**Kick-off: electric linear servo actuator for pressing and riveting**

Our customer runs its own joining lines and does its own repairs. It needs an electric actuator that presses, rivets and clinches on its existing frames. We plan 300 a year.

**Duty**
- Stroke 200 mm, rapid travel 150 mm/s.
- 50 kN for 0.5 s in each full-stroke cycle of 3.3 s, and 20 kN without a time limit.
- Tools weigh up to 15 kg and may turn no more than 0.5 degrees in all.
- The unit measures its own pressing force. It knows its position after a power cut, and holds 50 kN without power.

**Room and mass**
- At most 320 mm long, 210 mm deep and 820 mm high with the tool face drawn in, over sockets but without mating plugs.
- At most 95 kg, lifted by hoist.

**Interfaces**
- Frame: flat face with a 98 H7 bore; on a 115 mm circle, six M10 screws and two 6 mm dowels.
- Tool: 25 mm spigot, M20 x 1.5 thread and an M8 cross screw.
- Supply: 400 V three-phase through a servo drive in the customer's cabinet; 24 V is available.

**Surroundings and upkeep**
- Factory hall, IP54.
- Fitters must be able to grease the unit and change wearing drive parts while it stays on its frame.

**Our means**
We have milling, turning, grinding, honing, sheet-metal work, welding and painting in house. Our lathes take 300 mm between faces. Outside we use foundries, forges, moulders, heat treaters, platers, electronics assemblers and the usual drive and bearing suppliers.

# The design

**1. What the press stroke asks of the drive**

I choose a screw lead of 10 mm. At 50 kN and 80% efficiency the screw needs 50,000 × 0.010 / (2π × 0.8) = 99.5 N m. At 150 mm/s it turns at 900 rpm.

Driving the screw directly would take a motor of about 100 N m. A 5:1 planetary stage lets a 130 mm frame servo do it, with 9.5 N m lasting, 28.5 N m peak and 4,500 rpm. With 92% for gearbox and belt, one newton metre at the motor gives 2.31 kN at the ram.

| Ram duty | Motor needs | Motor gives |
|---|---|---|
| 50 kN for 0.5 s | 21.6 N m | 28.5 N m peak |
| The same, RMS over 3.3 s, pressing alone | 21.6 × √(0.5/3.3) = 8.4 N m | 9.5 N m lasting |
| 20 kN, no time limit | 8.7 N m | 9.5 N m lasting |
| 150 mm/s | 4,500 rpm | 4,500 rpm |

So 50 kN is a short-time rating, and the drive must guard it. The motor's peak could push 66 kN, so I check the load path at that figure too. Tool and ram together weigh about 0.3 kN, which decides nothing here.

**2. Fold the motor back to save height**

In line, motor, gearbox and adapter add 349 mm above the load cell: 34 + 625 + 349 = 1,008 mm, against 820 allowed. I put the motor beside the tube, which gives 740 mm.

Gears across the gap would need an oil-tight case. A toothed belt runs dry. Two 35-tooth pulleys of 8 mm pitch and a 560 mm belt give 140 mm centres: 2 × 140 + 35 × 8 = 560. The belt is 50 mm wide. Its working pull is 99.5 / 0.0446 = 2.2 kN, or 2.9 kN at the motor's peak. The gearbox shaft is rated for 6 kN radially; twice the slack side's tension comes on top, so that may be at most (6 − 2.94) / 2 = 1.53 kN.

**3. A screw that pushes a hollow ram**

A ball screw carries on points and would need a larger nut for this load. A planetary roller screw of 39 mm has a nut of only 80 x 100 mm. The nut sits in a carrier, and the carrier screws into an 80 mm ram with a 50 mm bore, so the screw disappears into the ram as it draws in.

The ram runs in a bronze bush at the front, and the carrier on a guide band in the tube. Two bronze keys in tube slots take the nut's torque. An outside torque arm would use room beside the frame. The keys have 0.25 mm of play, about 0.3 degrees.

**4. One plain tube, with every step in a turned piece**

The tube is 569 mm long and our lathe takes 300, so we can't turn a shoulder inside it. It is honing stock with one bore of 100.2 mm and slots through its whole length. A bolted front gland forms the first 16 mm, the mounting face and the front stop.

The 115 mm bolt circle settles the outside. At 130 mm, 2.5 mm of steel stays outside an M10 thread; at 125 mm none would. A 150 mm tube would add 20 kg and use up all the margin below 95 kg.

**5. Measure the screw's thrust where nothing travels**

Motor current would include the friction of screw and gearbox. A cell at the tool would need a cable that moves 200 mm. I put a ring load cell on the tube's rear end.

- Four 60-degree angular contact bearings, 40 x 90 x 20, hold the screw: three take pressing, one takes pull.
- Their sleeve hangs on the cell's hub, 0.6 mm clear of the tube.
- A needle bearing in the base plate takes the belt's side pull. It floats axially, so none of the screw's thrust bypasses the cell. The belt runs 41 mm above it, so it carries more than the pull itself, and the screw's bearings and the cell must hold back the difference; a test of the finished unit must show how much that matters.
- The cell's web is 5.5 mm thick and carries four gauges. I estimate 325 MPa in its roots at 50 kN, or 429 MPa at 66 kN; the steel's hardened strength must be specified to suit.

Eight M8 screws hold cell and base plate to the tube: 66 / 8 = 8.2 kN each. Six M10 hold the tube to the frame: 11 kN each.

**6. Power cuts, stops and cables**

The screw runs back under load. 50 kN drives the motor with about 12 N m, so the motor has a 16 N m spring-applied brake. If the belt breaks or is taken off, only friction keeps ram and tool from dropping on someone's hands. That need is missed. Before release, the screw itself must get a second spring-applied brake that holds them if the belt breaks; the model has neither this brake nor its socket. Holding takes only 300 × 0.010 / 2π = 0.5 N m, but the torque that stops a moving screw, a holder that bridges the belt, a taller cover and a sealed way for the lead must still be worked out, all within the 80 mm of height to spare. The brake will sit above the pulley and come off before the belt does, so the tool must be propped on a block first. A multi-turn encoder keeps the position. There are 3 mm of overrun at each end, then an 8 mm rubber buffer.

Motor power and motor brake share one socket, the encoder has a second, and the force signal a third; the screw's brake will need a fourth. No cable crosses a moving joint.

**7. Grease and belt within a fitter's reach**

With the ram drawn in, two plugged ports face the nut's and the bearings' grease holes. A nipple feeds the front bush. The belt lies under a cover with four screws, which needs about 85 mm free above it, plus whatever height the screw's brake adds. The gearbox slides 3 mm each way in slots, and one screw tensions the belt. The pulleys' upper flanges unscrew to let the belt off.

The front bush is a sliding fit held by two set screws, as a pressed-in one couldn't be changed on the frame. With the tool and scraper off and the set screws backed out, two hooks in the scraper's groove draw it down through the frame's 98 mm bore. It must drop 83 + 34 = 117 mm to clear the tool face. The customer must tell us whether that bore stays 98 mm wide all the way down and whether the screw group's 620 mm are free above.

**8. Making 300 a year**

No piece justifies a mould or a die-casting tool at this number.

- **Tube** (C45): sawn, slotted, jig-drilled, honed, painted.
- **Ram and tool adapter** (42CrMo4): turned, hardened, ground, chromed.
- **Nut carrier, bearing sleeve and cap** (42CrMo4): turned, with holes and seats milled or drilled.
- **Load cell body** (42CrMo4): turned, milled, hardened, ground, nickel-plated.
- **Gland, clamp ring, spacers, tension post** (C45): turned. Bearing spacers are ground as a pair.
- **Guide bush, tip bush** (phosphor bronze): turned. **Guide keys**: milled from the same metal.
- **Base plate** (S355): laser-cut, then milled. **Mounting plate** (S355) and **motor adapter** (6061): milled.
- **Pulleys** (7075): turned, grooves milled from both ends. Their flanges are laser-cut DC01.
- **Housing** (5052): laser-cut, rolled, welded, powder-coated.
- **Buffers and gasket**: cut on steel-rule dies.
- **Bought**: motor, gearbox, roller screw, bearings, belt, locking assemblies, seals, gauges, sockets and fasteners. The bridge board is etched and soldered.

**9. Order of assembly**

1. Glue the buffer to the gland and bolt the gland to the tube. Slide in the bush, add its scraper, and lock the bush with its set screws. Turn them in only until they touch the groove's floor, and let the thread lock hold them: tightened hard, they would squeeze the bush onto the ram.
2. Fit carrier, clamp ring, band and keys to the roller nut; then tip bush, ram and tool adapter.
3. Put cap, bearings and spacers on the screw. Set the locknut in the open, then close the sleeve over them.
4. Wire and calibrate the load cell with its own socket, and screw it to the sleeve.
5. Lower this group into the tube by an M10 eye bolt in the screw's end.
6. Add base plate, gearbox, pulleys and belt. Tension the belt and lock the mounting plate.
7. Add motor adapter and motor, tighten the shaft clamp, and close the housing.

**10. Check against the brief**

| Target | Verdict |
|---|---|
| 50 kN for 0.5 s in 3.3 s | Met by torque: 21.6 of 28.5 N m; heating to be tested, once acceleration is added to the 8.4 N m RMS |
| 20 kN lasting | Not shown: 22 kN rests on assumed efficiencies, 74% in all. Suppliers must confirm at least 67%, or the motor must grow; then to be confirmed by test |
| 200 mm stroke | Met, with 3 mm spare at each end |
| 150 mm/s | Met at the motor's top speed, no reserve |
| 3.3 s cycle | To be tested: 380 mm of rapid travel takes 2.53 s and pressing over the last 20 mm 0.5 s, which leaves 0.27 s for acceleration |
| 15 kg tool | Met for weight: 0.3 kN with the ram, against 50 kN; side load is not rated, so the tool's permitted offset must be worked out |
| Turning under 0.5 degrees | Not shown: about 0.3 when new, but the slot's 0.2 mm tolerance makes it 0.45 / 53 rad = 0.49 degrees, and the key's width has none yet. Both need closer limits before release |
| Own force measurement | Provided; accuracy to be tested |
| Position after power cut | Met: 206 / 10 × 5 = 103 motor turns, on a multi-turn encoder; to be set anew after belt work |
| Holds 50 kN unpowered | Met by estimate while the belt is whole: 16 against 12 N m. Missed if it breaks: only friction then holds even ram and tool |
| 320 x 210 x 820 mm | Met: 284 x 183 x 740; the screw's brake may add up to 80 mm of height |
| 95 kg, by hoist | Estimated 75 to 82 kg without the screw's brake, to be weighed; two M8 lifting threads, under the cover |
| Frame and tool faces | Met in size: 98 h6, 115 mm circle, 25 H8; the customer must confirm that its dowels sit midway between screws |
| 400 V and 24 V supply | Met: 400 V motor, 24 V brake; the cabinet also needs a force amplifier |
| IP54 | To be tested |
| Upkeep on the frame | Partly met: grease and belt, yes; the screw group comes out upward and needs about 620 mm of lift; the front bush comes out downward, if the frame's bore stays 98 mm wide |
| 300 a year | Not shown: machine hours must be worked out, and who cuts the slots inside the tube |

Weak spots to be closed before release:

- The gland's lip sees an estimated 200 MPa if the drive runs into the front stop at its peak; a hit at full speed may exceed that, see the next point.
- A single bearing takes the pull at the rear stop. Over the last 20 mm before it, the drive must be set (the model has no such limit yet) to pull with at most 9 N m: 9 × 2.31 = 21 kN, against the 66 / 3 = 22 kN that each of the other three carries at the motor's peak. The limit doesn't soften a hit at full speed; its force on either stop must be worked out, and buffers or approach speed changed to suit.
- The gasket seals only 2 mm above the force socket's notch; if water gets in, the notch must shrink.
- Screw life and the web's fatigue life need an endurance test, and first a sum for the number of cycles, which the customer must give.

design.py (build123d, millimetres) builds the pieces and their assembly, and ends with product, the parts list, where each made piece names the folder of its shop programs. Its other words: bodies: what moves as one, the first standing still; joins: how the copies of a body hold; joints: a tree, each at 0 in the pose drawn; stops: copies that meet at the end of a range; couples: gears, screws, belts and cables; cables: drawn only; order: each copy with the way it comes from, and how far; show: about six seconds of the product at work; stands: false if it is held, hung or bolted down; mounted: what a wall, door or bench holds; part_of: the larger machine; in_place: wound, tied or threaded where it sits; yearly: how many are made in a year; spec: the ratings, loads, sizes and flows of such a product; drives: what moves each axis; tools: tool points with their payload; unit: two parts of one bought reducer or screw; tolerances: datums, sizes and fits that matter, by piece. Part 1 of 3:

FILE: design.py
"""Electric servo press actuator, 50 kN over a stroke of 200 mm, with its motor folded back beside the tube.

Motor > planetary gearbox > toothed belt > roller screw > nut carrier > ram.
The thrust returns through the screw's bearings, their sleeve and a ring load cell into the tube.
"""
from math import cos, dist, pi, radians, sin, tan

from build123d import *


# ---------------------------------------------------------------- ratings
THRUST, THRUST_SECONDS, CYCLE_SECONDS = 50000, 0.5, 3.3  # N, and for how long in each cycle: 21.6 N m at the motor, 8.4 N m RMS from pressing alone
LASTING_THRUST = 20000  # N, without a limit of time
STROKE, OVERRUN = 200, 3  # the overrun lies between each end of the stroke and its buffer
LEAD, GEAR_RATIO = 10, 5
MOTOR_RATED, MOTOR_PEAK, MOTOR_TOP_RPM = 9.5, 28.5, 4500  # N m, N m, rpm
SCREW_EFFICIENCY, GEAR_EFFICIENCY = 0.8, 0.92
NEWTONS_PER_NM = GEAR_RATIO * GEAR_EFFICIENCY * SCREW_EFFICIENCY * 2000 * pi / LEAD

# ---------------------------------------------------------------- fits and fasteners
FIT = 0.05  # play of spigots and sliding fits, taken off the shaft
SEAT = 0.02  # interference of a bearing on its shaft
LOCATE = 0.02  # play of the registers that set the screw's bearings in line
SHRINK, SWELL = 0.04, 0.09  # interference that a locking assembly's cones make on the shaft and in the hub
EDGE = 0.5  # lead-in chamfer
RELIEF = 4  # width of a thread's relief groove
PITCH = {3: 0.5, 5: 0.8, 6: 1, 8: 1.25, 10: 1.5}
CLEAR = {3: 3.4, 5: 5.5, 6: 6.6, 8: 9, 10: 11}
HEAD = {5: (8.5, 4), 6: (10, 5), 8: (13, 6)}  # ISO 4762: head diameter, key
SMALL_TAP = 6  # depth of the M3 threads
DOWEL_D, DOWEL_L, DOWEL_CLEAR, DOWEL_ANGLE = 6, 16, 6.2, 135  # ISO 2338; they clock sleeve, load cell and base plate to the tube

# ---------------------------------------------------------------- tube; heights count from the mounting face
TUBE_D, TUBE_TOP, TUBE_EDGE = 130, 585, 0.4
TUBE_Z = 16  # the lathe can't put a shoulder into so long a tube, so its first 16 are the front gland's flange, flush and painted alike
BORE = 100.2  # tube stock of 100, honed clean; one plain bore, as the tube is longer than the lathe
KEY_W, SLOT_W, SLOT_R, SLOT_ANGLES = 14, 14.2, 54, (90, 270)  # slots for the guide keys; their play lets the ram turn 0.3 degrees
BOLT_CIRCLE, BOLTS, BOLT_START, BOLT_TAP = 115, 8, 22.5, 20  # M8 at the rear
FRAME_BOLTS, FRAME_DOWEL_DEPTH = 6, 10  # on the same circle: the frame's M10 pass the gland's flange into the tube; two holes 6 H7 for its dowels
GLAND_SCREW_START, GLAND_SCREW_STEP, GLAND_TAP = 45, 30, 14  # four M6 beside each slot
PORT_ANGLE = 202.5
PLUG_D, PLUG_PITCH, PLUG_L, PORT_MOUTH = 20, 1.5, 10, 25  # DIN 906 M20 x 1.5
BEARING_PORT_Z, BREATHER_Z, NUT_PORT_Z, NIPPLE_Z, LOCK_Z = 536, 466, 439, 81, 32
BREATHER_MOUTH, NIPPLE_RECESS_D, NIPPLE_RECESS = 10, 12, 3.5
LOCK_ANGLES = (PORT_ANGLE, PORT_ANGLE - 180)  # the second, on the far side

# ---------------------------------------------------------------- front gland, guide bush and buffers
RAM_D = 80
GLAND_L, GLAND_BORE, LIP_Z, LIP_BORE, LIP_ROOT = 90, 90, 84, 81, 1  # the lip is the front stop: about 200 MPa at the drive's peak
GLAND_SINK_D, GLAND_SINK = 11, 6.5
COLLAR_D, COLLAR_L = 98, 12  # the pilot, for a bore of 98 H7 in the frame
BUSH_D, BUSH_BORE, BUSH_L = GLAND_BORE - FIT, RAM_D, LIP_Z - LIP_ROOT  # slides out downward, so it can be changed on the frame
SCRAPER_D, SCRAPER_W, SCRAPER_Z, SCRAPER_MOUTH = 88, 5, -9, 84  # groove for a scraper 80 x 88
GREASE_Z, GREASE_W, GREASE_HOLE, NOZZLE_SEAT = NIPPLE_Z - 2, 4, 3, 6  # a cone round a grease hole seats the gun's nozzle
GREASE_GROOVES, GREASE_D, FEED_GROOVE = (20, 53, GREASE_Z), 82, 88
LOCK_GROOVE, LOCK_W, LOCK_SCREW_L = 87, 6.5, 20  # the set screws pass the gland and stand in this groove
BUFFER_D, BUFFER_BORE, BUFFER_T, BUFFER_SEAT, BUFFER_PLAY = 92, 82, 8, 1, 0.4

# ---------------------------------------------------------------- ram and tool adapter, drawn in
NOSE_Z, NOSE_L, NOSE_FLATS = -34, 20, 78
FACE_HEIGHT = -NOSE_Z  # the tool face is the lowest point
RAM_Z, RAM_L, RAM_BORE = NOSE_Z + NOSE_L, 298, 50
RAM_GROUND = RAM_D - 0.08  # 80 f7 once it has its chrome
JOINT_THREAD, JOINT_PITCH, JOINT_PILOT = 60, 2, 62  # the same at both ends of the ram
PILOT_L, SPIGOT_L, RAM_SET_SCREW = 12, 28, 7
TOOL_PILOT, TOOL_PILOT_L = 25, 14  # tool face: pilot 25 H8, thread M20 x 1.5, cross thread M8
TOOL_THREAD, TOOL_PITCH, TOOL_THREAD_L, TOOL_SCREW_Z = 20, 1.5, 34, 8

# ---------------------------------------------------------------- roller screw 39 x 10 and its carrier
SCREW_D, ROLLER_D, ROLLERS, ROLLER_PIN = 39, 13, 9, 6
NUT_D, NUT_L, RING_GEAR_D, RING_GEAR_END, CLIP_Z, CLIP_T, CAGE_T = 80, 100, 72, 18, 1.5, 2, 6
NUT_KEY_W, NUT_KEY_H, NUT_KEY_L, NUT_KEY_R = 18, 11, 50, 36.5  # DIN 6885; the guide band keeps it in its seat
CARRIER_Z = RAM_Z + RAM_L  # the carrier's own heights count from here
CARRIER_D, CARRIER_L, CARRIER_BORE, NECK_D, NECK_L, NUT_SEAT = 99, 170, 44, 78, 16, 51
NUT_MIDDLE = NUT_SEAT + NUT_L / 2
BAND_W, BAND_T = 25, 1.5
BAND_GROOVE = BORE - FIT - 2 * BAND_T
KEY_H = 9  # DIN 6885, 14 x 9
GUIDE_KEY_L, GUIDE_KEY_Z, GUIDE_KEY_R, KEY_SCREW_PITCH, KEY_TAP = 40, 38, 44.6, 16, 10
KEY_COUNTERBORE_D, KEY_COUNTERBORE = 9.5, 5.3
CLAMP_THREAD, FINE_PITCH, CLAMP_NOSE_D, CLAMP_NOSE_L, CLAMP_BORE = 84, 1.5, 78, 8, 58
CLAMP_L = CARRIER_L - NUT_SEAT - NUT_L - 1
PIN_HOLE, PIN_DEPTH, PIN_CIRCLE, VENT_D = 5, 6, 70, 5  # for a pin spanner; air holes
DUCT_D, DUCT_R, DUCT_Z = 18, 32, NUT_MIDDLE - 2.5  # grease runs round the clamp ring's nose and down this duct to the nut's feed hole
TIP_Z, TIP_L, TIP_THREAD, TIP_PILOT, TIP_PILOT_L, TIP_VENT_CIRCLE = 25, 18, 24, 26, 6, 38  # clear of adapter and carrier even with a buffer flat
STEM_D, THREAD_START, THREAD_END = 32, 125, 452
SCREW_COLLAR_D, SCREW_COLLAR_L, SCREW_FLATS = 54, 10, 50  # a spanner holds these flats while the locknut is set

# ---------------------------------------------------------------- thrust bearings and their sleeve
JOURNAL_D, BEARING_D, BEARING_W, SPACER_W = 40, 90, 20, 8
STACK_Z = 476
SPACER_Z, STACK_TOP = STACK_Z + 3 * BEARING_W, STACK_Z + 4 * BEARING_W + SPACER_W
OUTER_SHOULDER, INNER_SPACER_D, OUTER_SPACER_BORE, GALLERY_DEPTH = 74, 54, 68, 1.5  # grease runs round the outer spacer
LOCKNUT_D, LOCKNUT_L = 58, 14
SLEEVE_D, SLEEVE_L, SLEEVE_THREAD, SLEEVE_THREAD_L = 99, 128, 92, 8  # a cup that goes over the locked bearings; it hangs on the load cell, clear of the tube
SLEEVE_NECK_D, SLEEVE_NECK_L, SLEEVE_BOSS_L, SLEEVE_ROOM = 90, 14, 4, 16
CAP_L, CAP_NOSE_L, CAP_BORE = 11, 2, 60  # screws into the cup's mouth
CAP_Z, SLEEVE_Z = STACK_Z - CAP_L, STACK_Z - CAP_NOSE_L - SLEEVE_THREAD_L
SEAL_BORE, SEAL_D, SEAL_W, SHAFT_CLEAR = 38, 50, 7, 40
SEAL_Z = STACK_TOP + SLEEVE_ROOM

# ---------------------------------------------------------------- load cell; its own heights count from the tube's end
CELL_D, CELL_L = 130, 40
CELL_SPIGOT, REGISTER_D, REGISTER_L = 3, 98, 5  # its spigot enters the tube; the base plate's enters its register
HUB_Z, HUB_D, HUB_T, HUB_CIRCLE, HUB_BORE, HUB_PILOT_L = SLEEVE_Z + SLEEVE_L - TUBE_TOP, 74, 14, 62, 48, 5
CELL_RECESS_D, CELL_ROOM_D = 94, 96
WEB_T, WEB_ROOT, LOWER_ROOT = 5.5, 2, 3  # at 50 kN: 0.6 mV/V, and 325 MPa at most in the roots
BOARD_D, BOARD_BORE, BOARD_T, BOARD_PASS, BOARD_HOLE, BOARD_CIRCLE = 94, 44, 1.6, 11.5, 3.2, 56
GAUGE_PLACES = ((40.5, 45), (44.5, 135), (40.5, 225), (44.5, 315))  # radius, angle: a pair at each root of the web
GAUGE_PAD_R, GAUGE_PAD_PITCH, BOARD_PLUG_R = 42, 3.7, 31
OUTLET_ANGLE, OUTLET_Z, OUTLET_SEAT_R, OUTLET_SEAT_D = 315, 26.5, 64.3, 17
OUTLET_THREAD, OUTLET_TAP, OUTLET_BORE, FORCE_LEAD = 12, 8, 8, 2.4  # M12 x 1; the lead's plug passes the bore
ELBOW_D, ELBOW_BEND, ELBOW_TOP, ELBOW_SHANK = 15, 8, CELL_L - 1, 5.5

# ---------------------------------------------------------------- belt stage: 8M, two pulleys of 35 teeth, belt 560 x 50
BELT_PITCH, TEETH, BELT_W, BELT_BACK = 8, 35, 50, 2.3
PITCH_D = TEETH * BELT_PITCH / pi
PULLEY_D = round(PITCH_D - 1.37, 2)
GROOVE_W, GROOVE_DEPTH, TOOTH_ROUND = 5.4, 3.4, 0.8
PULLEY_BORE, PULLEY_BOSS_D, PULLEY_BOSS, PULLEY_W = 30, 38, 6, 52
LOCK_SET_D, LOCK_SET_Z, LOCK_SET_L = 55, 30, 20
FLANGE_D, FLANGE_T, FLANGE_PILOT, FLANGE_CIRCLE = 96, 1.5, 60, 70
TIMING_DEPTH = 8  # a reamed hole clocks the pulley on the mill
SUPPORT_BORE, SUPPORT_RACE, SUPPORT_D, SUPPORT_W, SUPPORT_INNER_W = 30, 35, 47, 17, 18  # NA4906-2RS: its needles float on the inner ring, so no thrust bypasses the load cell
SUPPORT_LIP_D, SUPPORT_LIP, SUPPORT_SHOULDER = 42, 1.5, 34
CIRCLIP_GROOVE, CIRCLIP_W, CIRCLIP_T = 49.5, 1.85, 1.75  # DIN 472, 47
SHAFT_END, SHAFT_EYE, SHAFT_EYE_TAP = 694, 10, 18  # an M10 eye bolt lowers the spindle into the tube

# ---------------------------------------------------------------- housing
PLATE_Z, PLATE_T = TUBE_TOP + CELL_L, 17
PLATE_TOP = PLATE_Z + PLATE_T
SUPPORT_Z = PLATE_TOP - SUPPORT_LIP - SUPPORT_W / 2  # the needle bearing's middle
PULLEY_Z = SUPPORT_Z + SUPPORT_INNER_W / 2
HOUSING_L, HOUSING_H, HOUSING_R, SKIRT = 284, 81, 25, 6
HOUSING_W, WALL, SEAM = 146, 2.5, 0.4
PLATE_L, PLATE_W, PLATE_R = 278, 140.4, 22
HOUSING_SCREW_PITCH, HOUSING_HOLE, EDGE_HOLE_Z = 185, 4, 8.5
SOCKET_X, SOCKET_D, SOCKET_L, NOTCH_W = 55, 22, 18, 25
SOCKET_BODY, SOCKET_NECK, SOCKET_ROOM_W, SOCKET_ROOM_DEPTH = 12, 16, 18, 15  # the socket stands on the load cell; the plate only makes room
ELBOW_R = SOCKET_X / cos(radians(OUTLET_ANGLE))
LIFT_X, LIFT_Y = 40, 57  # two M8 for eye bolts, over the centre of mass; set screws shut them
BOLT_SINK_D, BOLT_SINK, POCKET_R = 15, 4, 3.5
WINDOW_L, WINDOW_W, WINDOW_R = 84, 80, 20  # for the gearbox's nose
GASKET_T, GASKET_W, GASKET_SQUEEZE = 6, 4, 0.7  # soft EPDM sponge (ASTM D1056 2A0), so the cover slides at about 50 N; it reaches over the socket's notch
LEAD_IN, LEAD_IN_ANGLE = 1, 30  # inside the wall's lower edge, to slip over the gasket
MOUNT_L, MOUNT_T, MOUNT_R = 132, 14, 22
MOUNT_W = 135
MOUNT_SCREW_X, MOUNT_SCREW_Y, ADJUST = 72, 119, 3  # the plate slides by ADJUST each way
WASHER_BORE, WASHER_D, WASHER_T = 8.4, 16, 1.6  # ISO 7089, over the slots
POST_D, POST_X, POST_L = 12, 48, 30  # the tension screw draws this post outward
TENSION_NOTCH_W, TENSION_NOTCH_L, TENSION_NOTCH_DEPTH = 18, 6.5, 14.5

# ---------------------------------------------------------------- gearbox; its own heights count from its output face
CENTRES, GEARBOX_Z = 140, PLATE_Z - MOUNT_T  # from the ram's axis; from the mounting face
GEAR_FLANGE_W, GEAR_FLANGE_T, GEAR_FLANGE_D = 102, 9, 141
GEAR_PILOT, GEAR_PILOT_L, GEAR_CIRCLE = 80, 4, 125  # output face: pilot 80, four M8 on 125
GEAR_NOSE_D, GEAR_NOSE_L = 76, 28  # the pulley version: its bearing neck reaches through both plates
GEAR_NECK_D, GEAR_NECK_L, GEAR_D, GEAR_L, GEAR_STEP = 101, 33, 109, 88, 3
SUN_D, PLANET_D, PLANET_W, PLANET_Z, PLANET_PIN = 18, 27, 20, -65, 12  # pitch circles; the ring gear has 72
OUTPUT_BEARING, OUTPUT_BEARING_Z = (40, 68, 19), (-33, 3)  # 32008X, back to back: the belt's 2.9 kN put 5.7 kN on the front one (C 53 kN)
INPUT_BEARING = (35, 62, 14)
ADAPTER_W, ADAPTER_T, ADAPTER_CORNER = 130, 35, 8
ADAPTER_CIRCLE, ADAPTER_GRIP, ADAPTER_SINK_D = 94, 12, 11
ACCESS_X, ACCESS_Z, ACCESS_D, ACCESS_PITCH, ACCESS_TAP, ACCESS_DEPTH = 18, 18, 12, 1.5, 13, 35  # in line with the shaft clamp's screw

# ---------------------------------------------------------------- motor; its own heights count from its flange
MOTOR_Z = GEARBOX_Z - GEAR_L - ADAPTER_T
MOTOR_W, MOTOR_FLANGE_T, MOTOR_FLANGE_D = 130, 15, 160
MOTOR_PILOT, MOTOR_PILOT_L, MOTOR_CIRCLE, MOTOR_TAP = 110, 5, 145, 18  # 130 frame: pilot 110, four M8 on 145
MOTOR_SHAFT, MOTOR_SHAFT_L = 24, 50
BARREL_D, BARREL_L, TAIL_D, MOTOR_L = 126, 138, 120, 192
RIB_W, RIB_X, RIB_L, FIN_W, FIN_L = 12, 33.5, 118, 4, 54
EARTH_NOTCH_W, EARTH_NOTCH_H = 14, 9
END_CAP_D, END_CAP_L, FLUTES = 61, 34, 24
STATOR_D, ROTOR_D, STATOR_Z, STATOR_L, WINDING_L = 112, 65, -105, 70, 14
FRONT_BEARING, FRONT_BEARING_Z, REAR_BEARING, REAR_BEARING_Z = (30, 62, 16), -14, (20, 47, 14), -141
BRAKE_D, BRAKE_L, BRAKE_Z, ENCODER_D, ENCODER_L = 84, 34, -178, 46, 24
MOTOR_SOCKET_W, MOTOR_SOCKET_X, MOTOR_SOCKET_Z = 26, 15, -136  # two M23 sockets on the far side
SHANK_D, SHANK_L = 20, 6  # their M20 x 1.5 shanks

UP = (Align.CENTER, Align.CENTER, Align.MIN)
DOWN = (Align.CENTER, Align.CENTER, Align.MAX)


# ================================================================ helpers
def corners(outside, inside):
    """The (radius, z) corners of a turned piece. Both lists rise in z and hold (diameter, z) or (diameter, z, chamfer)."""
    ring = [(c[0] / 2, *c[1:]) for c in [*outside, *inside[::-1]]]
    points = []
    for before, here, after in zip(ring[-1:] + ring, ring, ring[1:] + ring[:1]):
        if len(here) == 2:
            points.append(here)
            continue
        for other in (before, after):
            part = here[2] / dist(here[:2], other[:2])
            points.append((here[0] + (other[0] - here[0]) * part, here[1] + (other[1] - here[1]) * part))
    return points


def section(outside, inside=None):
    """Half the section of a turned piece, to be revolved about Z."""
    inside = inside or [(0, outside[0][1]), (0, outside[-1][1])]
    with BuildSketch(Plane.XZ) as half:
        Polygon(*corners(outside, inside), align=None)
    return half.sketch


def step(d, z0, z1, lower=0, upper=0):
    """A length of one diameter, with a chamfer at either end."""
    return [(d, z0, lower) if lower else (d, z0), (d, z1, upper) if upper else (d, z1)]


def tap_drill(d, pitch=None):
    return round(d - (pitch or PITCH[d]) + 0.01, 1)


def drill_depth(d, depth, pitch=None):
    """A blind hole is drilled three pitches deeper than its thread."""
    return round(depth + 3 * (pitch or PITCH[d]))


def point_of(d):
    """The length of a twist drill's point."""
    return d / 2 / tan(radians(59))


def drilled(d, depth):
    """What a twist drill takes out, down from z = 0."""
    with BuildPart() as hole:
        revolve(section([(0, -depth - point_of(d)), (d, -depth), (d, 0)], [(0, 0)]), Axis.Z)
    return hole.part


def tapped(d, depth, pitch=None, through=False, mouth=None):
    """A countersunk tapped hole, down from z = 0."""
    core, mouth = tap_drill(d, pitch), mouth or d + 2 * EDGE
    floor = -drill_depth(d, depth, pitch)
    below = [(0, -depth)] if through else [(0, floor - point_of(core)), (core, floor), (core, -depth)]
    with BuildPart() as hole:
        revolve(section([*below, (d, -depth), (d, (d - mouth) / 2), (mouth, 0)], [(0, 0)]), Axis.Z)
    return hole.part


def grease_hole(depth):
    """With the cone that seats the gun's nozzle, down from z = 0."""
    with BuildPart() as hole:
        revolve(section([(0, -depth), *step(GREASE_HOLE, -depth, (GREASE_HOLE - NOZZLE_SEAT) / 2), (NOZZLE_SEAT, 0)], [(0, 0)]), Axis.Z)
    return hole.part


def polar(r, angle, z=0):
    return (r * cos(radians(angle)), r * sin(radians(angle)), z)


def radial(angle, r, z):
    """A place on a round skin: its Z points outward and its X along the axis."""
    return Plane(polar(r, angle, z), x_dir=(0, 0, 1), z_dir=polar(1, angle)).location


def circle_of(d, count, start=0):
    return [polar(d / 2, start + 360 * k / count)[:2] for k in range(count)]


def grid_of(x, y):
    return [(i * x / 2, j * y / 2) for i, j in ((1, 1), (-1, 1), (-1, -1), (1, -1))]


def hexagon(across, z=0):
    with BuildSketch(Plane.XY.offset(z)) as key:
        RegularPolygon(across / 2, 6, major_radius=False)
    return key.sketch


# ================================================================ sections of the turned pieces
SPIGOT = [  # screws into the ram; heights count from its shoulder
    *step(JOINT_PILOT - FIT, 0, PILOT_L, upper=EDGE),
    *step(JOINT_THREAD - 3, PILOT_L, PILOT_L + RELIEF),
    *step(JOINT_THREAD, PILOT_L + RELIEF, SPIGOT_L, upper=1.5)]
RAM_END = [  # takes that spigot; heights count from the ram's end
    *step(JOINT_PILOT, 0, PILOT_L + 1, lower=EDGE),
    *step(JOINT_THREAD, PILOT_L + 1, SPIGOT_L + 1),
    *step(JOINT_THREAD + 1, SPIGOT_L + 1, SPIGOT_L + 1 + RELIEF),
    (RAM_BORE, SPIGOT_L + 1 + RELIEF, EDGE)]


def moved(steps, z, way=1):
    """These steps, starting at z and running up (1) or down (-1)."""
    return [(c[0], z + way * c[1], *c[2:]) for c in steps][::way]


def groove(d, root, z, width):
    """A groove in the diameter d, with its middle at z."""
    return [(d, z - width / 2), *step(root, z - width / 2, z + width / 2), (d, z + width / 2)]


GLAND = (
    [*step(TUBE_D, 0, TUBE_Z, lower=EDGE), *step(BORE - FIT, TUBE_Z, GLAND_L, upper=1)],
    [*step(GLAND_BORE, 0, LIP_Z, lower=EDGE), *step(LIP_BORE, LIP_Z, GLAND_L - BUFFER_SEAT, upper=EDGE), *step(BUFFER_D, GLAND_L - BUFFER_SEAT, GLAND_L)])
BUSH = (
    [*step(COLLAR_D, -COLLAR_L, 0, lower=1), (BUSH_D, 0), *groove(BUSH_D, LOCK_GROOVE, LOCK_Z, LOCK_W), *groove(BUSH_D, FEED_GROOVE, GREASE_Z, GREASE_W),
     (BUSH_D, BUSH_L, EDGE)],
    [*step(SCRAPER_MOUTH, -COLLAR_L, SCRAPER_Z, lower=EDGE), *step(SCRAPER_D, SCRAPER_Z, SCRAPER_Z + SCRAPER_W),
     (BUSH_BORE, SCRAPER_Z + SCRAPER_W), *(c for z in GREASE_GROOVES for c in groove(BUSH_BORE, GREASE_D, z, GREASE_W)), (BUSH_BORE, BUSH_L, 1)])
RAM = (step(RAM_GROUND, 0, RAM_L, EDGE, EDGE), [*RAM_END, *moved(RAM_END, RAM_L, -1)])
TOOL_CORE, TOOL_FLOOR = tap_drill(TOOL_THREAD, TOOL_PITCH), drill_depth(TOOL_THREAD, TOOL_THREAD_L, TOOL_PITCH)
TOOL_ADAPTER = (
    [*step(RAM_GROUND, 0, NOSE_L, lower=EDGE), *moved(SPIGOT, NOSE_L)],
    [*step(TOOL_PILOT, 0, TOOL_PILOT_L, lower=EDGE), *step(TOOL_THREAD, TOOL_PILOT_L, TOOL_THREAD_L),
     *step(TOOL_CORE, TOOL_THREAD_L, TOOL_FLOOR), (0, TOOL_FLOOR + point_of(TOOL_CORE)), (0, NOSE_L + SPIGOT_L)])
CLAMP_RELIEF_Z = NUT_SEAT + NUT_L + 2
CARRIER = (
    [*moved(SPIGOT, 0, -1), *step(NECK_D, 0, NECK_L, lower=EDGE), (CARRIER_D, NECK_L, 1),
     *groove(CARRIER_D, BAND_GROOVE, NUT_MIDDLE, BAND_W), (CARRIER_D, CARRIER_L, 1)],
    [*step(CARRIER_BORE, -SPIGOT_L, NUT_SEAT, lower=EDGE), *step(NUT_D, NUT_SEAT, CLAMP_RELIEF_Z),
     *step(CLAMP_THREAD + 1, CLAMP_RELIEF_Z, CLAMP_RELIEF_Z + RELIEF), *step(CLAMP_THREAD, CLAMP_RELIEF_Z + RELIEF, CARRIER_L, upper=EDGE)])
CLAMP_RING = (
    [*step(CLAMP_NOSE_D, 0, CLAMP_NOSE_L, lower=EDGE), *step(CLAMP_THREAD, CLAMP_NOSE_L, CLAMP_L, 1, 1)],
    step(CLAMP_BORE, 0, CLAMP_L, EDGE, EDGE))
TIP_BUSH = (
    step(RAM_BORE - 2 * FIT, 0, TIP_L, 1, 1),
    [*step(TIP_THREAD, 0, TIP_L - TIP_PILOT_L - 1, lower=EDGE), *step(TIP_PILOT, TIP_L - TIP_PILOT_L - 1, TIP_L, upper=EDGE)])
SLEEVE_FLOOR, SLEEVE_SEAL, SLEEVE_FEED = STACK_TOP - SLEEVE_Z, SEAL_Z - SLEEVE_Z, SPACER_Z + SPACER_W / 2 - SLEEVE_Z
SLEEVE_TOP = SLEEVE_L + HUB_PILOT_L
SLEEVE = (
    [*step(SLEEVE_D, 0, SLEEVE_L - SLEEVE_NECK_L, 1, EDGE), *step(SLEEVE_NECK_D, SLEEVE_L - SLEEVE_NECK_L, SLEEVE_L - SLEEVE_BOSS_L, upper=1),
     *step(HUB_D, SLEEVE_L - SLEEVE_BOSS_L, SLEEVE_L, upper=EDGE), *step(HUB_BORE - LOCATE, SLEEVE_L, SLEEVE_TOP, upper=EDGE)],
    [*step(SLEEVE_THREAD, 0, SLEEVE_THREAD_L, lower=EDGE), *step(SLEEVE_THREAD + 0.5, SLEEVE_THREAD_L, SLEEVE_THREAD_L + RELIEF),
     *step(BEARING_D, SLEEVE_THREAD_L + RELIEF, SLEEVE_FLOOR), *step(OUTER_SHOULDER, SLEEVE_FLOOR, SLEEVE_SEAL),
     *step(SEAL_D, SLEEVE_SEAL, SLEEVE_SEAL + SEAL_W, lower=EDGE), *step(SHAFT_CLEAR, SLEEVE_SEAL + SEAL_W, SLEEVE_TOP, upper=EDGE)])
CAP = (
    [*step(BUFFER_BORE - BUFFER_PLAY, -BUFFER_SEAT, 0), *step(SLEEVE_THREAD, 0, CAP_L - CAP_NOSE_L, EDGE, 1), *step(BEARING_D - 1, CAP_L - CAP_NOSE_L, CAP_L)],
    [*step(CAP_BORE, -BUFFER_SEAT, CAP_L - CAP_NOSE_L, lower=EDGE), *step(OUTER_SHOULDER, CAP_L - CAP_NOSE_L, CAP_L, upper=EDGE)])
INNER_SPACER = (step(INNER_SPACER_D, 0, SPACER_W, EDGE, EDGE), step(JOURNAL_D + FIT, 0, SPACER_W, EDGE, EDGE))
OUTER_SPACER = (
    [(BEARING_D - 2 * FIT, 0, EDGE), *groove(BEARING_D - 2 * FIT, BEARING_D - 2 * GALLERY_DEPTH, SPACER_W / 2, GREASE_W), (BEARING_D - 2 * FIT, SPACER_W, EDGE)],
    step(OUTER_SPACER_BORE, 0, SPACER_W, EDGE, EDGE))
HUB_TOP = HUB_Z + HUB_T
CELL = (
    [*step(BORE - FIT, -CELL_SPIGOT, 0, lower=EDGE), *step(CELL_D, 0, CELL_L, EDGE, EDGE)],
    [*step(CELL_RECESS_D, -CELL_SPIGOT, HUB_Z, lower=EDGE), *step(HUB_BORE, HUB_Z, HUB_TOP, EDGE, EDGE),
     *step(CELL_ROOM_D, HUB_TOP, CELL_L - REGISTER_L - 1), *step(REGISTER_D, CELL_L - REGISTER_L - 1, CELL_L, upper=EDGE)])
CIRCLIP_TOP = PLATE_T - SUPPORT_LIP - SUPPORT_W
PLATE_BORE = [
    (SUPPORT_D + 2 * EDGE, -REGISTER_L), (SUPPORT_D, EDGE - REGISTER_L), *groove(SUPPORT_D, CIRCLIP_GROOVE, CIRCLIP_TOP - CIRCLIP_W / 2, CIRCLIP_W),
    (SUPPORT_D, PLATE_T - SUPPORT_LIP), *step(SUPPORT_LIP_D, PLATE_T - SUPPORT_LIP, PLATE_T)]
TEETH_TOP = PULLEY_BOSS + PULLEY_W
PULLEY = (
    [*step(PULLEY_BOSS_D, 0, PULLEY_BOSS - FLANGE_T, lower=EDGE), *step(FLANGE_PILOT - 0.2, PULLEY_BOSS - FLANGE_T, PULLEY_BOSS),
     *step(PULLEY_D, PULLEY_BOSS, TEETH_TOP), *step(FLANGE_PILOT - 0.2, TEETH_TOP, TEETH_TOP + FLANGE_T)],
    [*step(PULLEY_BORE + FIT, 0, LOCK_SET_Z, lower=EDGE), *step(LOCK_SET_D, LOCK_SET_Z, TEETH_TOP + FLANGE_T, upper=EDGE)])
POST = (step(POST_D - FIT, 0, POST_L, EDGE, EDGE), step(0, 0, POST_L))

BOLT_PLACES = circle_of(BOLT_CIRCLE, BOLTS, BOLT_START)
FRAME_PLACES = circle_of(BOLT_CIRCLE, FRAME_BOLTS)
FRAME_DOWEL_PLACES = [polar(BOLT_CIRCLE / 2, a)[:2] for a in SLOT_ANGLES]
GLAND_PLACES = [p for k in range(4) for p in circle_of(BOLT_CIRCLE, 2, GLAND_SCREW_START + k * GLAND_SCREW_STEP)]
HUB_PLACES = circle_of(HUB_CIRCLE, BOLTS, BOLT_START)
RIM_DOWEL, HUB_DOWEL = (polar(d / 2, DOWEL_ANGLE)[:2] for d in (BOLT_CIRCLE, HUB_CIRCLE))
CELL_RIM_DOWEL, CELL_HUB_DOWEL = (polar(d / 2, DOWEL_ANGLE - OUTLET_ANGLE)[:2] for d in (BOLT_CIRCLE, HUB_CIRCLE))
DOWEL_DEPTH = DOWEL_L / 2 + 2
LIFT_PLACES = [(LIFT_X, LIFT_Y), (LIFT_X, -LIFT_Y)]
TIMING_PLACE = (FLANGE_CIRCLE / 2, 0)
BOARD_PLACES = circle_of(BOARD_CIRCLE, 4, 45)
FLANGE_PLACES = circle_of(FLANGE_CIRCLE, 4, 45)
MOUNT_PLACES = grid_of(MOUNT_SCREW_X, MOUNT_SCREW_Y)
GEAR_PLACES = circle_of(GEAR_CIRCLE, 4, 45)
ADAPTER_PLACES = circle_of(ADAPTER_CIRCLE, 4, 45)
MOTOR_PLACES = circle_of(MOTOR_CIRCLE, 4, 45)
PIN_PLACES = circle_of(PIN_CIRCLE, 4, 45)
TIP_VENT_PLACES = circle_of(TIP_VENT_CIRCLE, 4)
KEY_SCREWS = (-KEY_SCREW_PITCH / 2, KEY_SCREW_PITCH / 2)
MIDDLE = CENTRES / 2
HOUSING_SCREWS = (MIDDLE - HOUSING_SCREW_PITCH / 2, MIDDLE + HOUSING_SCREW_PITCH / 2)
PLATE_END = MIDDLE + PLATE_L / 2
SOCKET_Y = polar(ELBOW_R, OUTLET_ANGLE)[1]
TUBE_WALL = (TUBE_D - BORE) / 2


def on_side(x, y, z):
    """A place on a face that looks along +y or -y."""
    return Plane((x, y, z), x_dir=(1, 0, 0), z_dir=(0, 1 if y > 0 else -1, 0)).location


# ================================================================ made pieces
def make_tube():
    with BuildPart() as tube:
        revolve(section(step(TUBE_D, TUBE_Z, TUBE_TOP), step(BORE, TUBE_Z, TUBE_TOP, TUBE_EDGE, TUBE_EDGE)), Axis.Z)
        Box(SLOT_W, 2 * SLOT_R, TUBE_TOP, align=UP, mode=Mode.SUBTRACT)
        with Locations(Location((0, 0, TUBE_Z), (180, 0, 0))):
            with Locations(*FRAME_PLACES):
                add(tapped(10, BOLT_TAP), mode=Mode.SUBTRACT)
            with Locations(*GLAND_PLACES):
                add(tapped(6, GLAND_TAP), mode=Mode.SUBTRACT)
        with Locations((0, 0, TUBE_TOP)):
            with Locations(*BOLT_PLACES):
                add(tapped(8, BOLT_TAP), mode=Mode.SUBTRACT)
            with Locations(RIM_DOWEL):
                add(drilled(DOWEL_D, DOWEL_DEPTH), mode=Mode.SUBTRACT)
        with Locations(*(radial(PORT_ANGLE, TUBE_D / 2, z) for z in (BEARING_PORT_Z, NUT_PORT_Z))):
            add(tapped(PLUG_D, TUBE_WALL + 3, PLUG_PITCH, through=True, mouth=PORT_MOUTH), mode=Mode.SUBTRACT)
        with Locations(radial(PORT_ANGLE, TUBE_D / 2, BREATHER_Z)):
            add(tapped(8, TUBE_WALL + 3, 1, through=True, mouth=BREATHER_MOUTH), mode=Mode.SUBTRACT)
        with Locations(radial(PORT_ANGLE, TUBE_D / 2, NIPPLE_Z)):
            add(drilled(NIPPLE_RECESS_D, NIPPLE_RECESS), mode=Mode.SUBTRACT)
        with Locations(radial(PORT_ANGLE, TUBE_D / 2, NIPPLE_Z), *(radial(a, TUBE_D / 2, LOCK_Z) for a in LOCK_ANGLES)):
            add(tapped(6, TUBE_WALL + 3, through=True), mode=Mode.SUBTRACT)
    return tube.part


def make_front_gland():
    """Its flange is the mounting face and shuts the tube's slots; it fits either way round."""
    with BuildPart() as gland:
        revolve(section(*GLAND), Axis.Z)
        fillet(gland.edges().filter_by(GeomType.CIRCLE).filter_by_position(Axis.Z, LIP_Z - 0.1, LIP_Z + 0.1).sort_by(SortBy.RADIUS)[-1], LIP_ROOT)
        with Locations(Location((0, 0, 0), (180, 0, 0))):
            with Locations(*FRAME_PLACES):
                Hole(CLEAR[10] / 2, TUBE_Z)
            with Locations(*GLAND_PLACES):
                CounterBoreHole(CLEAR[6] / 2, GLAND_SINK_D / 2, GLAND_SINK, TUBE_Z)
            with Locations(*FRAME_DOWEL_PLACES):
                add(drilled(DOWEL_D, FRAME_DOWEL_DEPTH), mode=Mode.SUBTRACT)
        for d, z in ((CLEAR[6], LOCK_Z), (GREASE_HOLE, GREASE_Z)):
            with Locations(*(radial(a, BORE / 2, z) for a in LOCK_ANGLES)):
                add(drilled(d, 6), mode=Mode.SUBTRACT)
    return gland.part


def make_guide_bush():
    with BuildPart() as bush:
        revolve(section(*BUSH), Axis.Z)
        with Locations(*(radial(a, FEED_GROOVE / 2 + 1, GREASE_Z) for a in (0, 180))):
            add(drilled(GREASE_HOLE, 7), mode=Mode.SUBTRACT)
    return bush.part


def make_buffer():
    with BuildPart() as buffer:
        with BuildSketch():
            Circle((BUFFER_D - BUFFER_PLAY) / 2)
            Circle(BUFFER_BORE / 2, mode=Mode.SUBTRACT)
        extrude(amount=BUFFER_T)
    return buffer.part


def make_ram():
    with BuildPart() as ram:
        revolve(section(*RAM), Axis.Z)
        with Locations(*(radial(a, RAM_GROUND / 2, RAM_L - RAM_SET_SCREW) for a in (0, 180))):
            add(tapped(6, 12, through=True), mode=Mode.SUBTRACT)
    return ram.part


def make_tool_adapter():
    with BuildPart() as adapter:
        revolve(section(*TOOL_ADAPTER), Axis.Z)
        with BuildSketch():
            with Locations((0, NOSE_FLATS / 2 + 2), (0, -NOSE_FLATS / 2 - 2)):
                Rectangle(RAM_D, 4)
        extrude(amount=NOSE_L, mode=Mode.SUBTRACT)
        with Locations(radial(90, NOSE_FLATS / 2, TOOL_SCREW_Z)):
            add(tapped(8, 30, through=True), mode=Mode.SUBTRACT)
    return adapter.part


def make_nut_carrier():
    with BuildPart() as carrier:
        revolve(section(*CARRIER), Axis.Z)
        with BuildSketch(*(Plane(radial(a, GUIDE_KEY_R, GUIDE_KEY_Z)) for a in SLOT_ANGLES)):
            SlotOverall(GUIDE_KEY_L, KEY_W)
        extrude(amount=KEY_H, mode=Mode.SUBTRACT)
        with Locations(*(radial(a, GUIDE_KEY_R, GUIDE_KEY_Z + s) for a in SLOT_ANGLES for s in KEY_SCREWS)):
            add(tapped(5, KEY_TAP), mode=Mode.SUBTRACT)
        with BuildSketch(Plane(radial(0, NUT_KEY_R, NUT_MIDDLE))):  # window for the nut's key
            SlotOverall(NUT_KEY_L, NUT_KEY_W)
        extrude(amount=CARRIER_D / 2, mode=Mode.SUBTRACT)
        with Locations(radial(PORT_ANGLE, CARRIER_D / 2, NUT_PORT_Z - CARRIER_Z)):
            add(grease_hole(10), mode=Mode.SUBTRACT)
        with Locations((-DUCT_R, 0, DUCT_Z)):
            Cylinder(DUCT_D / 2, CARRIER_L - DUCT_Z, align=UP, mode=Mode.SUBTRACT)
        with Locations(*(radial(a, NECK_D / 2, NECK_L / 2) for a in (0, 180))):
            add(drilled(VENT_D, 20), mode=Mode.SUBTRACT)
    return carrier.part


def make_guide_key():
    with BuildPart() as key:
        with BuildSketch():
            SlotOverall(GUIDE_KEY_L - 2 * FIT, KEY_W - FIT)
        extrude(amount=KEY_H)
        chamfer(key.edges().group_by(Axis.Z)[-1], EDGE)
        with Locations(*((s, 0, KEY_H) for s in KEY_SCREWS)):
            CounterBoreHole(CLEAR[5] / 2, KEY_COUNTERBORE_D / 2, KEY_COUNTERBORE)
    return key.part


def make_nut_clamp_ring():
    with BuildPart() as ring:
        revolve(section(*CLAMP_RING), Axis.Z)
        with Locations((0, 0, CLAMP_L)), Locations(*PIN_PLACES):
            add(drilled(PIN_HOLE, PIN_DEPTH), mode=Mode.SUBTRACT)
    return ring.part


def make_tip_bush():
    with BuildPart() as bush:
        revolve(section(*TIP_BUSH), Axis.Z)
        with Locations(*TIP_VENT_PLACES):
            Hole(VENT_D / 2)
    return bush.part


def make_bearing_sleeve():
    """Its dowel puts the grease hole in line with the tube's port."""
    with BuildPart() as sleeve:
        revolve(section(*SLEEVE), Axis.Z)
        with Locations((0, 0, SLEEVE_L)):
            with Locations(*HUB_PLACES):
                add(tapped(6, SLEEVE_L - SLEEVE_SEAL + 1, through=True), mode=Mode.SUBTRACT)
            with Locations(HUB_DOWEL):
                add(drilled(DOWEL_D, DOWEL_DEPTH), mode=Mode.SUBTRACT)
        with Locations(radial(PORT_ANGLE, SLEEVE_D / 2, SLEEVE_FEED)):
            add(grease_hole(6), mode=Mode.SUBTRACT)
    return sleeve.part


def make_bearing_cap():
    with BuildPart() as cap:
        revolve(section(*CAP), Axis.Z)
        with Locations(Location((0, 0, -BUFFER_SEAT), (180, 0, 0))), Locations(*PIN_PLACES):
            add(drilled(PIN_HOLE, PIN_DEPTH), mode=Mode.SUBTRACT)
    return cap.part


def make_inner_spacer():
    with BuildPart() as spacer:
        revolve(section(*INNER_SPACER), Axis.Z)
    return spacer.part


def make_outer_spacer():
    with BuildPart() as spacer:
        revolve(section(*OUTER_SPACER), Axis.Z)
        with Locations(*(radial(a, BEARING_D / 2, SPACER_W / 2) for a in (0, 180))):
            add(drilled(GREASE_HOLE, 13), mode=Mode.SUBTRACT)
    return spacer.part


def make_load_cell_body():
    """Rim, web and hub in one piece; the lead leaves along +x."""
    with BuildPart() as cell:
        revolve(section(*CELL), Axis.Z)
        with BuildSketch(Plane.XY.offset(HUB_Z + WEB_T)):
            Circle(CELL_ROOM_D / 2)
            Circle(HUB_D / 2, mode=Mode.SUBTRACT)
        extrude(amount=HUB_T, mode=Mode.SUBTRACT)
        for z, radius in ((HUB_Z, LOWER_ROOT), (HUB_Z + WEB_T, WEB_ROOT)):
            roots = cell.edges().filter_by(GeomType.CIRCLE).filter_by_position(Axis.Z, z - 0.1, z + 0.1)
            fillet(roots.filter_by(lambda edge: edge.radius > HUB_CIRCLE / 2), radius)
        with Locations(*BOLT_PLACES):
            Hole(CLEAR[8] / 2)
        with Locations(*HUB_PLACES):
            Hole(CLEAR[6] / 2)
        with Locations(CELL_RIM_DOWEL, CELL_HUB_DOWEL):
            Hole(DOWEL_CLEAR / 2)
        with Locations((0, 0, HUB_TOP)), Locations(*BOARD_PLACES):
            add(tapped(3, SMALL_TAP), mode=Mode.SUBTRACT)
        with Locations(radial(0, OUTLET_SEAT_R, OUTLET_Z)):
            Cylinder(OUTLET_SEAT_D / 2, 2, align=UP, mode=Mode.SUBTRACT)
            add(tapped(OUTLET_THREAD, OUTLET_TAP, 1), mode=Mode.SUBTRACT)
            add(drilled(OUTLET_BORE, 18), mode=Mode.SUBTRACT)
    return cell.part


def make_bridge_board():
    with BuildPart() as board:
        with BuildSketch():
            Circle(BOARD_D / 2)
            Circle(BOARD_BORE / 2, mode=Mode.SUBTRACT)
            with Locations(*HUB_PLACES):
                Circle(BOARD_PASS / 2, mode=Mode.SUBTRACT)
            with Locations(*BOARD_PLACES):
                Circle(BOARD_HOLE / 2, mode=Mode.SUBTRACT)
        extrude(amount=BOARD_T)
    return board.part


def make_base_plate():
    with BuildPart() as plate:
        with BuildSketch():
            with Locations((MIDDLE, 0)):
                RectangleRounded(PLATE_L, PLATE_W, PLATE_R)
            with Locations((CENTRES, 0)):
                RectangleRounded(WINDOW_L, WINDOW_W, WINDOW_R, mode=Mode.SUBTRACT)
            with Locations((CENTRES + POST_X, 0)):
                SlotCenterToCenter(2 * ADJUST, POST_D + 1, mode=Mode.SUBTRACT)
        extrude(amount=PLATE_T)
        revolve(section(step(REGISTER_D - LOCATE, -REGISTER_L, 0, lower=EDGE)), Axis.Z)
        revolve(section(PLATE_BORE), Axis.Z, mode=Mode.SUBTRACT)
        with Locations(Location(RIM_DOWEL, (180, 0, 0))):
            add(drilled(DOWEL_D, DOWEL_DEPTH), mode=Mode.SUBTRACT)
        with Locations((0, 0, PLATE_T)), Locations(*LIFT_PLACES):
            add(tapped(8, PLATE_T + 1, through=True), mode=Mode.SUBTRACT)
        with Locations((0, 0, PLATE_T)), Locations(*BOLT_PLACES):
            CounterBoreHole(CLEAR[8] / 2, BOLT_SINK_D / 2, BOLT_SINK)
        with Locations(Location((CENTRES, 0, 0), (180, 0, 0))), Locations(*MOUNT_PLACES):
            add(tapped(8, PLATE_T + 1, through=True), mode=Mode.SUBTRACT)
        with BuildSketch():  # room for the force socket, open to the front
            with Locations((SOCKET_X, SOCKET_Y - SOCKET_ROOM_W)):
                SlotCenterToCenter(2 * SOCKET_ROOM_W, SOCKET_ROOM_W, rotation=90)
        extrude(amount=SOCKET_ROOM_DEPTH, mode=Mode.SUBTRACT)
        with BuildSketch():  # room for the tension screw's head; the gasket's seat stays whole above it
            with Locations((PLATE_END, 0)):
                RectangleRounded(2 * TENSION_NOTCH_L, TENSION_NOTCH_W, POCKET_R)
        extrude(amount=TENSION_NOTCH_DEPTH, mode=Mode.SUBTRACT)
        with Locations(radial(0, PLATE_END - TENSION_NOTCH_L, EDGE_HOLE_Z)):
            add(drilled(CLEAR[6], 9), mode=Mode.SUBTRACT)
        with Locations(*(on_side(x, y, EDGE_HOLE_Z) for x in HOUSING_SCREWS for y in (-PLATE_W / 2, PLATE_W / 2))):
            add(tapped(3, SMALL_TAP), mode=Mode.SUBTRACT)
    return plate.part


def make_mounting_plate():
    with BuildPart() as plate:
        with BuildSketch():
            RectangleRounded(MOUNT_L, MOUNT_W, MOUNT_R)
            with Locations(*MOUNT_PLACES):
                SlotCenterToCenter(2 * ADJUST, CLEAR[8], mode=Mode.SUBTRACT)
            with Locations((POST_X, 0)):
                Circle(POST_D / 2, mode=Mode.SUBTRACT)
        extrude(amount=MOUNT_T)
        revolve(section([(GEAR_PILOT + 2 * EDGE, 0), *step(GEAR_PILOT, EDGE, MOUNT_T)]), Axis.Z, mode=Mode.SUBTRACT)
        with Locations(Location((0, 0, 0), (180, 0, 0))), Locations(*GEAR_PLACES):
            add(tapped(8, MOUNT_T + 1, through=True), mode=Mode.SUBTRACT)
    return plate.part


def make_tension_post():
    with BuildPart() as post:
        revolve(section(*POST), Axis.Z)
        with Locations(radial(0, (POST_D - FIT) / 2, MOUNT_T + EDGE_HOLE_Z)):
            add(tapped(6, POST_D + 1, through=True), mode=Mode.SUBTRACT)
    return post.part


def groove_shape():
    """The groove on +x, its upper half: the middle of its floor's arc, that of the tooth's rounded tip, and where that round begins and ends."""
    floor, tip, apart = PULLEY_D / 2 - GROOVE_DEPTH + GROOVE_W / 2, PULLEY_D / 2 - TOOTH_ROUND, GROOVE_W / 2 + TOOTH_ROUND
    x = (floor ** 2 + tip ** 2 - apart ** 2) / (2 * floor)
    middle, corner = Vector(floor, 0), Vector(x, (tip ** 2 - x ** 2) ** 0.5)
    return middle, corner, middle + (corner - middle) * (GROOVE_W / 2 / apart), corner * (PULLEY_D / 2 / tip)


def make_pulley():
    middle, _, flank, land = groove_shape()
    with BuildPart() as pulley:
        revolve(section(*PULLEY), Axis.Z)
        with BuildSketch(Plane.XY.offset(PULLEY_BOSS), mode=Mode.PRIVATE) as one:  # the 8M groove as three arcs
            with BuildLine():
                RadiusArc((middle.X - GROOVE_W / 2, 0), flank, GROOVE_W / 2)
                RadiusArc(flank, land, -TOOTH_ROUND)
                Polyline(land, (land.X + 1, land.Y), (land.X + 1, 0))
                mirror(about=Plane.XZ)
            make_face()
        with PolarLocations(0, TEETH):
            add(extrude(one.sketch, amount=PULLEY_W, dir=(0, 0, 1), mode=Mode.PRIVATE), mode=Mode.SUBTRACT)
        with Locations(Location((0, 0, TEETH_TOP)), Location((0, 0, PULLEY_BOSS), (180, 0, 0))), Locations(*FLANGE_PLACES):
            add(tapped(3, SMALL_TAP), mode=Mode.SUBTRACT)
        with Locations((*TIMING_PLACE, TEETH_TOP)):
            add(drilled(DOWEL_D, TIMING_DEPTH), mode=Mode.SUBTRACT)
    return pulley.part


def make_pulley_flange():
    with BuildPart() as flange:
        with BuildSketch():
            Circle(FLANGE_D / 2)
            Circle(FLANGE_PILOT / 2, mode=Mode.SUBTRACT)
            with Locations(*FLANGE_PLACES):
                Circle(CLEAR[3] / 2, mode=Mode.SUBTRACT)
        extrude(amount=FLANGE_T)
    return flange.part


LEAD_IN_L = LEAD_IN / tan(radians(LEAD_IN_ANGLE))


def make_housing_wall():
    """One strip, rolled at four corners and welded at the back."""
    with BuildPart() as wall:
        with BuildSketch(Plane.XY.offset(-SKIRT)):
            with Locations((MIDDLE, 0)):
                RectangleRounded(HOUSING_L, HOUSING_W, HOUSING_R)
                RectangleRounded(HOUSING_L - 2 * WALL, HOUSING_W - 2 * WALL, HOUSING_R - WALL, mode=Mode.SUBTRACT)
            with Locations((MIDDLE, HOUSING_W / 2)):
                Rectangle(SEAM, 4 * WALL, mode=Mode.SUBTRACT)
        extrude(amount=SKIRT + HOUSING_H)
        with Locations((MIDDLE, 0, 0)):  # the skirt stays on the motor's side only
            Box(HOUSING_L, 2 * HOUSING_W, SKIRT, align=(Align.MAX, Align.CENTER, Align.MAX), mode=Mode.SUBTRACT)
        for z in (-SKIRT, 0):  # the lead-in, on the skirt and beside it
            with BuildSketch(Plane.XY.offset(z), mode=Mode.PRIVATE) as mouth, Locations((MIDDLE, 0)):
                RectangleRounded(HOUSING_L - 2 * (WALL - LEAD_IN), HOUSING_W - 2 * (WALL - LEAD_IN), HOUSING_R - WALL + LEAD_IN)
            funnel = extrude(mouth.sketch, amount=LEAD_IN_L + 0.2, taper=LEAD_IN_ANGLE, mode=Mode.PRIVATE)
            add(funnel if z else split(funnel, Plane.YZ.offset(SOCKET_X), Keep.BOTTOM, mode=Mode.PRIVATE), mode=Mode.SUBTRACT)
        with Locations((SOCKET_X, HOUSING_W / 2 - WALL - LEAD_IN, 0)):  # where the cutter runs out
            Cone(2 * LEAD_IN, 0, 2 * LEAD_IN_L, align=UP, mode=Mode.SUBTRACT)
        with BuildSketch(Plane(on_side(SOCKET_X, -HOUSING_W / 2, EDGE_HOLE_Z))):
            Circle(NOTCH_W / 2)
            Rectangle(NOTCH_W, 2 * EDGE_HOLE_Z, align=(Align.CENTER, Align.MAX))
        extrude(amount=-WALL, mode=Mode.SUBTRACT)
        with Locations(*(on_side(x, HOUSING_W / 2, EDGE_HOLE_Z) for x in HOUSING_SCREWS)):
            Hole(HOUSING_HOLE / 2)
    return wall.part


LID = (HOUSING_L - 2 * WALL - 0.2, HOUSING_W - 2 * WALL - 0.2, HOUSING_R - WALL)


def make_housing_lid():
    with BuildPart() as lid:
        with BuildSketch():
            RectangleRounded(*LID)
        extrude(amount=WALL)
    return lid.part


GASKET_L, GASKET_B = (size - 2 * WALL + 2 * GASKET_SQUEEZE for size in (HOUSING_L, HOUSING_W))
GASKET_R = HOUSING_R - WALL + GASKET_SQUEEZE


def make_housing_gasket():
    with BuildPart() as gasket:
        with BuildSketch():
            RectangleRounded(GASKET_L, GASKET_B, GASKET_R)
            RectangleRounded(GASKET_L - 2 * GASKET_W, GASKET_B - 2 * GASKET_W, GASKET_R - GASKET_W, mode=Mode.SUBTRACT)
        extrude(amount=GASKET_T)
    return gasket.part


MOTOR_RECESS, GEAR_RECESS = MOTOR_PILOT_L + 1, GEAR_PILOT_L + 1

def make_motor_adapter():
    with BuildPart() as adapter:
        with BuildSketch() as square:
            Rectangle(ADAPTER_W, ADAPTER_W)
            chamfer(square.vertices(), ADAPTER_CORNER)
        extrude(amount=ADAPTER_T)
        revolve(section([(MOTOR_PILOT + 2 * EDGE, 0), *step(MOTOR_PILOT, EDGE, MOTOR_RECESS),
                         *step(GEAR_PILOT, MOTOR_RECESS, ADAPTER_T - EDGE), (GEAR_PILOT + 2 * EDGE, ADAPTER_T)]), Axis.Z, mode=Mode.SUBTRACT)
        with Locations(Location((0, 0, 0), (180, 0, 0))):
            with Locations(*ADAPTER_PLACES):
                CounterBoreHole(CLEAR[6] / 2, ADAPTER_SINK_D / 2, ADAPTER_T - ADAPTER_GRIP)
            with Locations(*MOTOR_PLACES):
                add(tapped(8, MOTOR_TAP), mode=Mode.SUBTRACT)
        with Locations(on_side(ACCESS_X, ADAPTER_W / 2, ACCESS_Z)):  # for the key that tightens the shaft clamp
            add(tapped(ACCESS_D, ACCESS_TAP, ACCESS_PITCH), mode=Mode.SUBTRACT)
            add(drilled(tap_drill(ACCESS_D, ACCESS_PITCH), ACCESS_DEPTH), mode=Mode.SUBTRACT)
    return adapter.part


# ================================================================ roller screw, bought with its ends finished
ROLLER_CIRCLE, NUT_BORE = SCREW_D + ROLLER_D, SCREW_D + 2 * ROLLER_D
LOCK_THREAD_END = STACK_TOP + LOCKNUT_L + 2


def make_screw_shaft():
    """Heights are those of the tube."""
    with BuildPart() as screw:
        revolve(section([
            *step(TIP_THREAD, TIP_Z, TIP_Z + TIP_L - TIP_PILOT_L - 3, lower=1), *step(TIP_THREAD - 2.5, TIP_Z + TIP_L - TIP_PILOT_L - 3, TIP_Z + TIP_L - TIP_PILOT_L),
            *step(TIP_PILOT - 0.02, TIP_Z + TIP_L - TIP_PILOT_L, TIP_Z + TIP_L, lower=EDGE),
            *step(STEM_D, TIP_Z + TIP_L, THREAD_START), *step(SCREW_D, THREAD_START, THREAD_END, 1, 1),
            *step(SCREW_D - 3, THREAD_END, STACK_Z - SCREW_COLLAR_L), *step(SCREW_COLLAR_D, STACK_Z - SCREW_COLLAR_L, STACK_Z, 1, EDGE),
            *step(JOURNAL_D + SEAT, STACK_Z, STACK_TOP - 3), *step(JOURNAL_D, STACK_TOP - 3, LOCK_THREAD_END, upper=EDGE),
            *step(SEAL_BORE, LOCK_THREAD_END, SLEEVE_Z + SLEEVE_TOP, upper=2), *step(SUPPORT_SHOULDER, SLEEVE_Z + SLEEVE_TOP, PULLEY_Z - SUPPORT_INNER_W),
            *step(SUPPORT_BORE + SEAT, PULLEY_Z - SUPPORT_INNER_W, PULLEY_Z - 0.5), *step(PULLEY_BORE, PULLEY_Z - 0.5, SHAFT_END, upper=1)]), Axis.Z)
        with Locations(*((0, side * (SCREW_FLATS / 2 + 2), STACK_Z) for side in (1, -1))):
            Box(SCREW_COLLAR_D, 4, SCREW_COLLAR_L, align=DOWN, mode=Mode.SUBTRACT)
        with Locations((0, 0, SHAFT_END)):
            add(tapped(SHAFT_EYE, SHAFT_EYE_TAP), mode=Mode.SUBTRACT)
    return screw.part


def make_roller_nut():
    end = [(RING_GEAR_D, 0), *groove(RING_GEAR_D, RING_GEAR_D + 3, CLIP_Z + CLIP_T / 2, CLIP_T), (RING_GEAR_D, RING_GEAR_END), (NUT_BORE, RING_GEAR_END)]
    with BuildPart() as nut:
        revolve(section(step(NUT_D - 0.03, 0, NUT_L, 1, 1), [*end, *moved(end, NUT_L, -1)]), Axis.Z)
        with BuildSketch(Plane(radial(0, NUT_KEY_R, NUT_L / 2))):
            SlotOverall(NUT_KEY_L, NUT_KEY_W)
        extrude(amount=NUT_KEY_H, mode=Mode.SUBTRACT)
        with Locations(radial(180, NUT_D / 2, NUT_L / 2)):  # feeds grease between the rollers
            add(drilled(GREASE_HOLE, (NUT_D - NUT_BORE) / 2 + 1), mode=Mode.SUBTRACT)
    return nut.part


def make_roller():
    cage_z = CLIP_Z + CLIP_T
    end = [*step(ROLLER_PIN - FIT, cage_z + 0.5, cage_z + CAGE_T, lower=EDGE), *step(ROLLER_D - FIT, cage_z + CAGE_T, RING_GEAR_END - 2, lower=EDGE),
           *step(ROLLER_D - 2, RING_GEAR_END - 2, RING_GEAR_END), (ROLLER_D - FIT, RING_GEAR_END, EDGE)]
    with BuildPart() as roller:
        revolve(section([*end, *moved(end, NUT_L, -1)]), Axis.Z)
    return roller.part


def make_roller_ring_gear():
    with BuildPart() as gear:
        revolve(section(step(RING_GEAR_D, CLIP_Z + CLIP_T, RING_GEAR_END), step(NUT_BORE, CLIP_Z + CLIP_T, RING_GEAR_END)), Axis.Z)
    return gear.part


def make_roller_spacer_ring():
    with BuildPart() as ring:
        with BuildSketch(Plane.XY.offset(CLIP_Z + CLIP_T)):
            Circle(NUT_BORE / 2 - 0.2)
            Circle(SCREW_D / 2 + 0.5, mode=Mode.SUBTRACT)
            with PolarLocations(ROLLER_CIRCLE / 2, ROLLERS):
                Circle(ROLLER_PIN / 2, mode=Mode.SUBTRACT)
        extrude(amount=CAGE_T)
    return ring.part


def make_roller_retaining_ring():
    with BuildPart() as ring:
        with BuildSketch(Plane.XY.offset(CLIP_Z)):
            Circle(RING_GEAR_D / 2 + 1.5)
            Circle(NUT_BORE / 2 - 2.5, mode=Mode.SUBTRACT)
            Rectangle(NUT_D, 8, align=(Align.MIN, Align.CENTER), mode=Mode.SUBTRACT)
        extrude(amount=CLIP_T)
    return ring.part


# ================================================================ bearings
THRUST_BALL, THRUST_CIRCLE = 10, (JOURNAL_D + BEARING_D) / 2
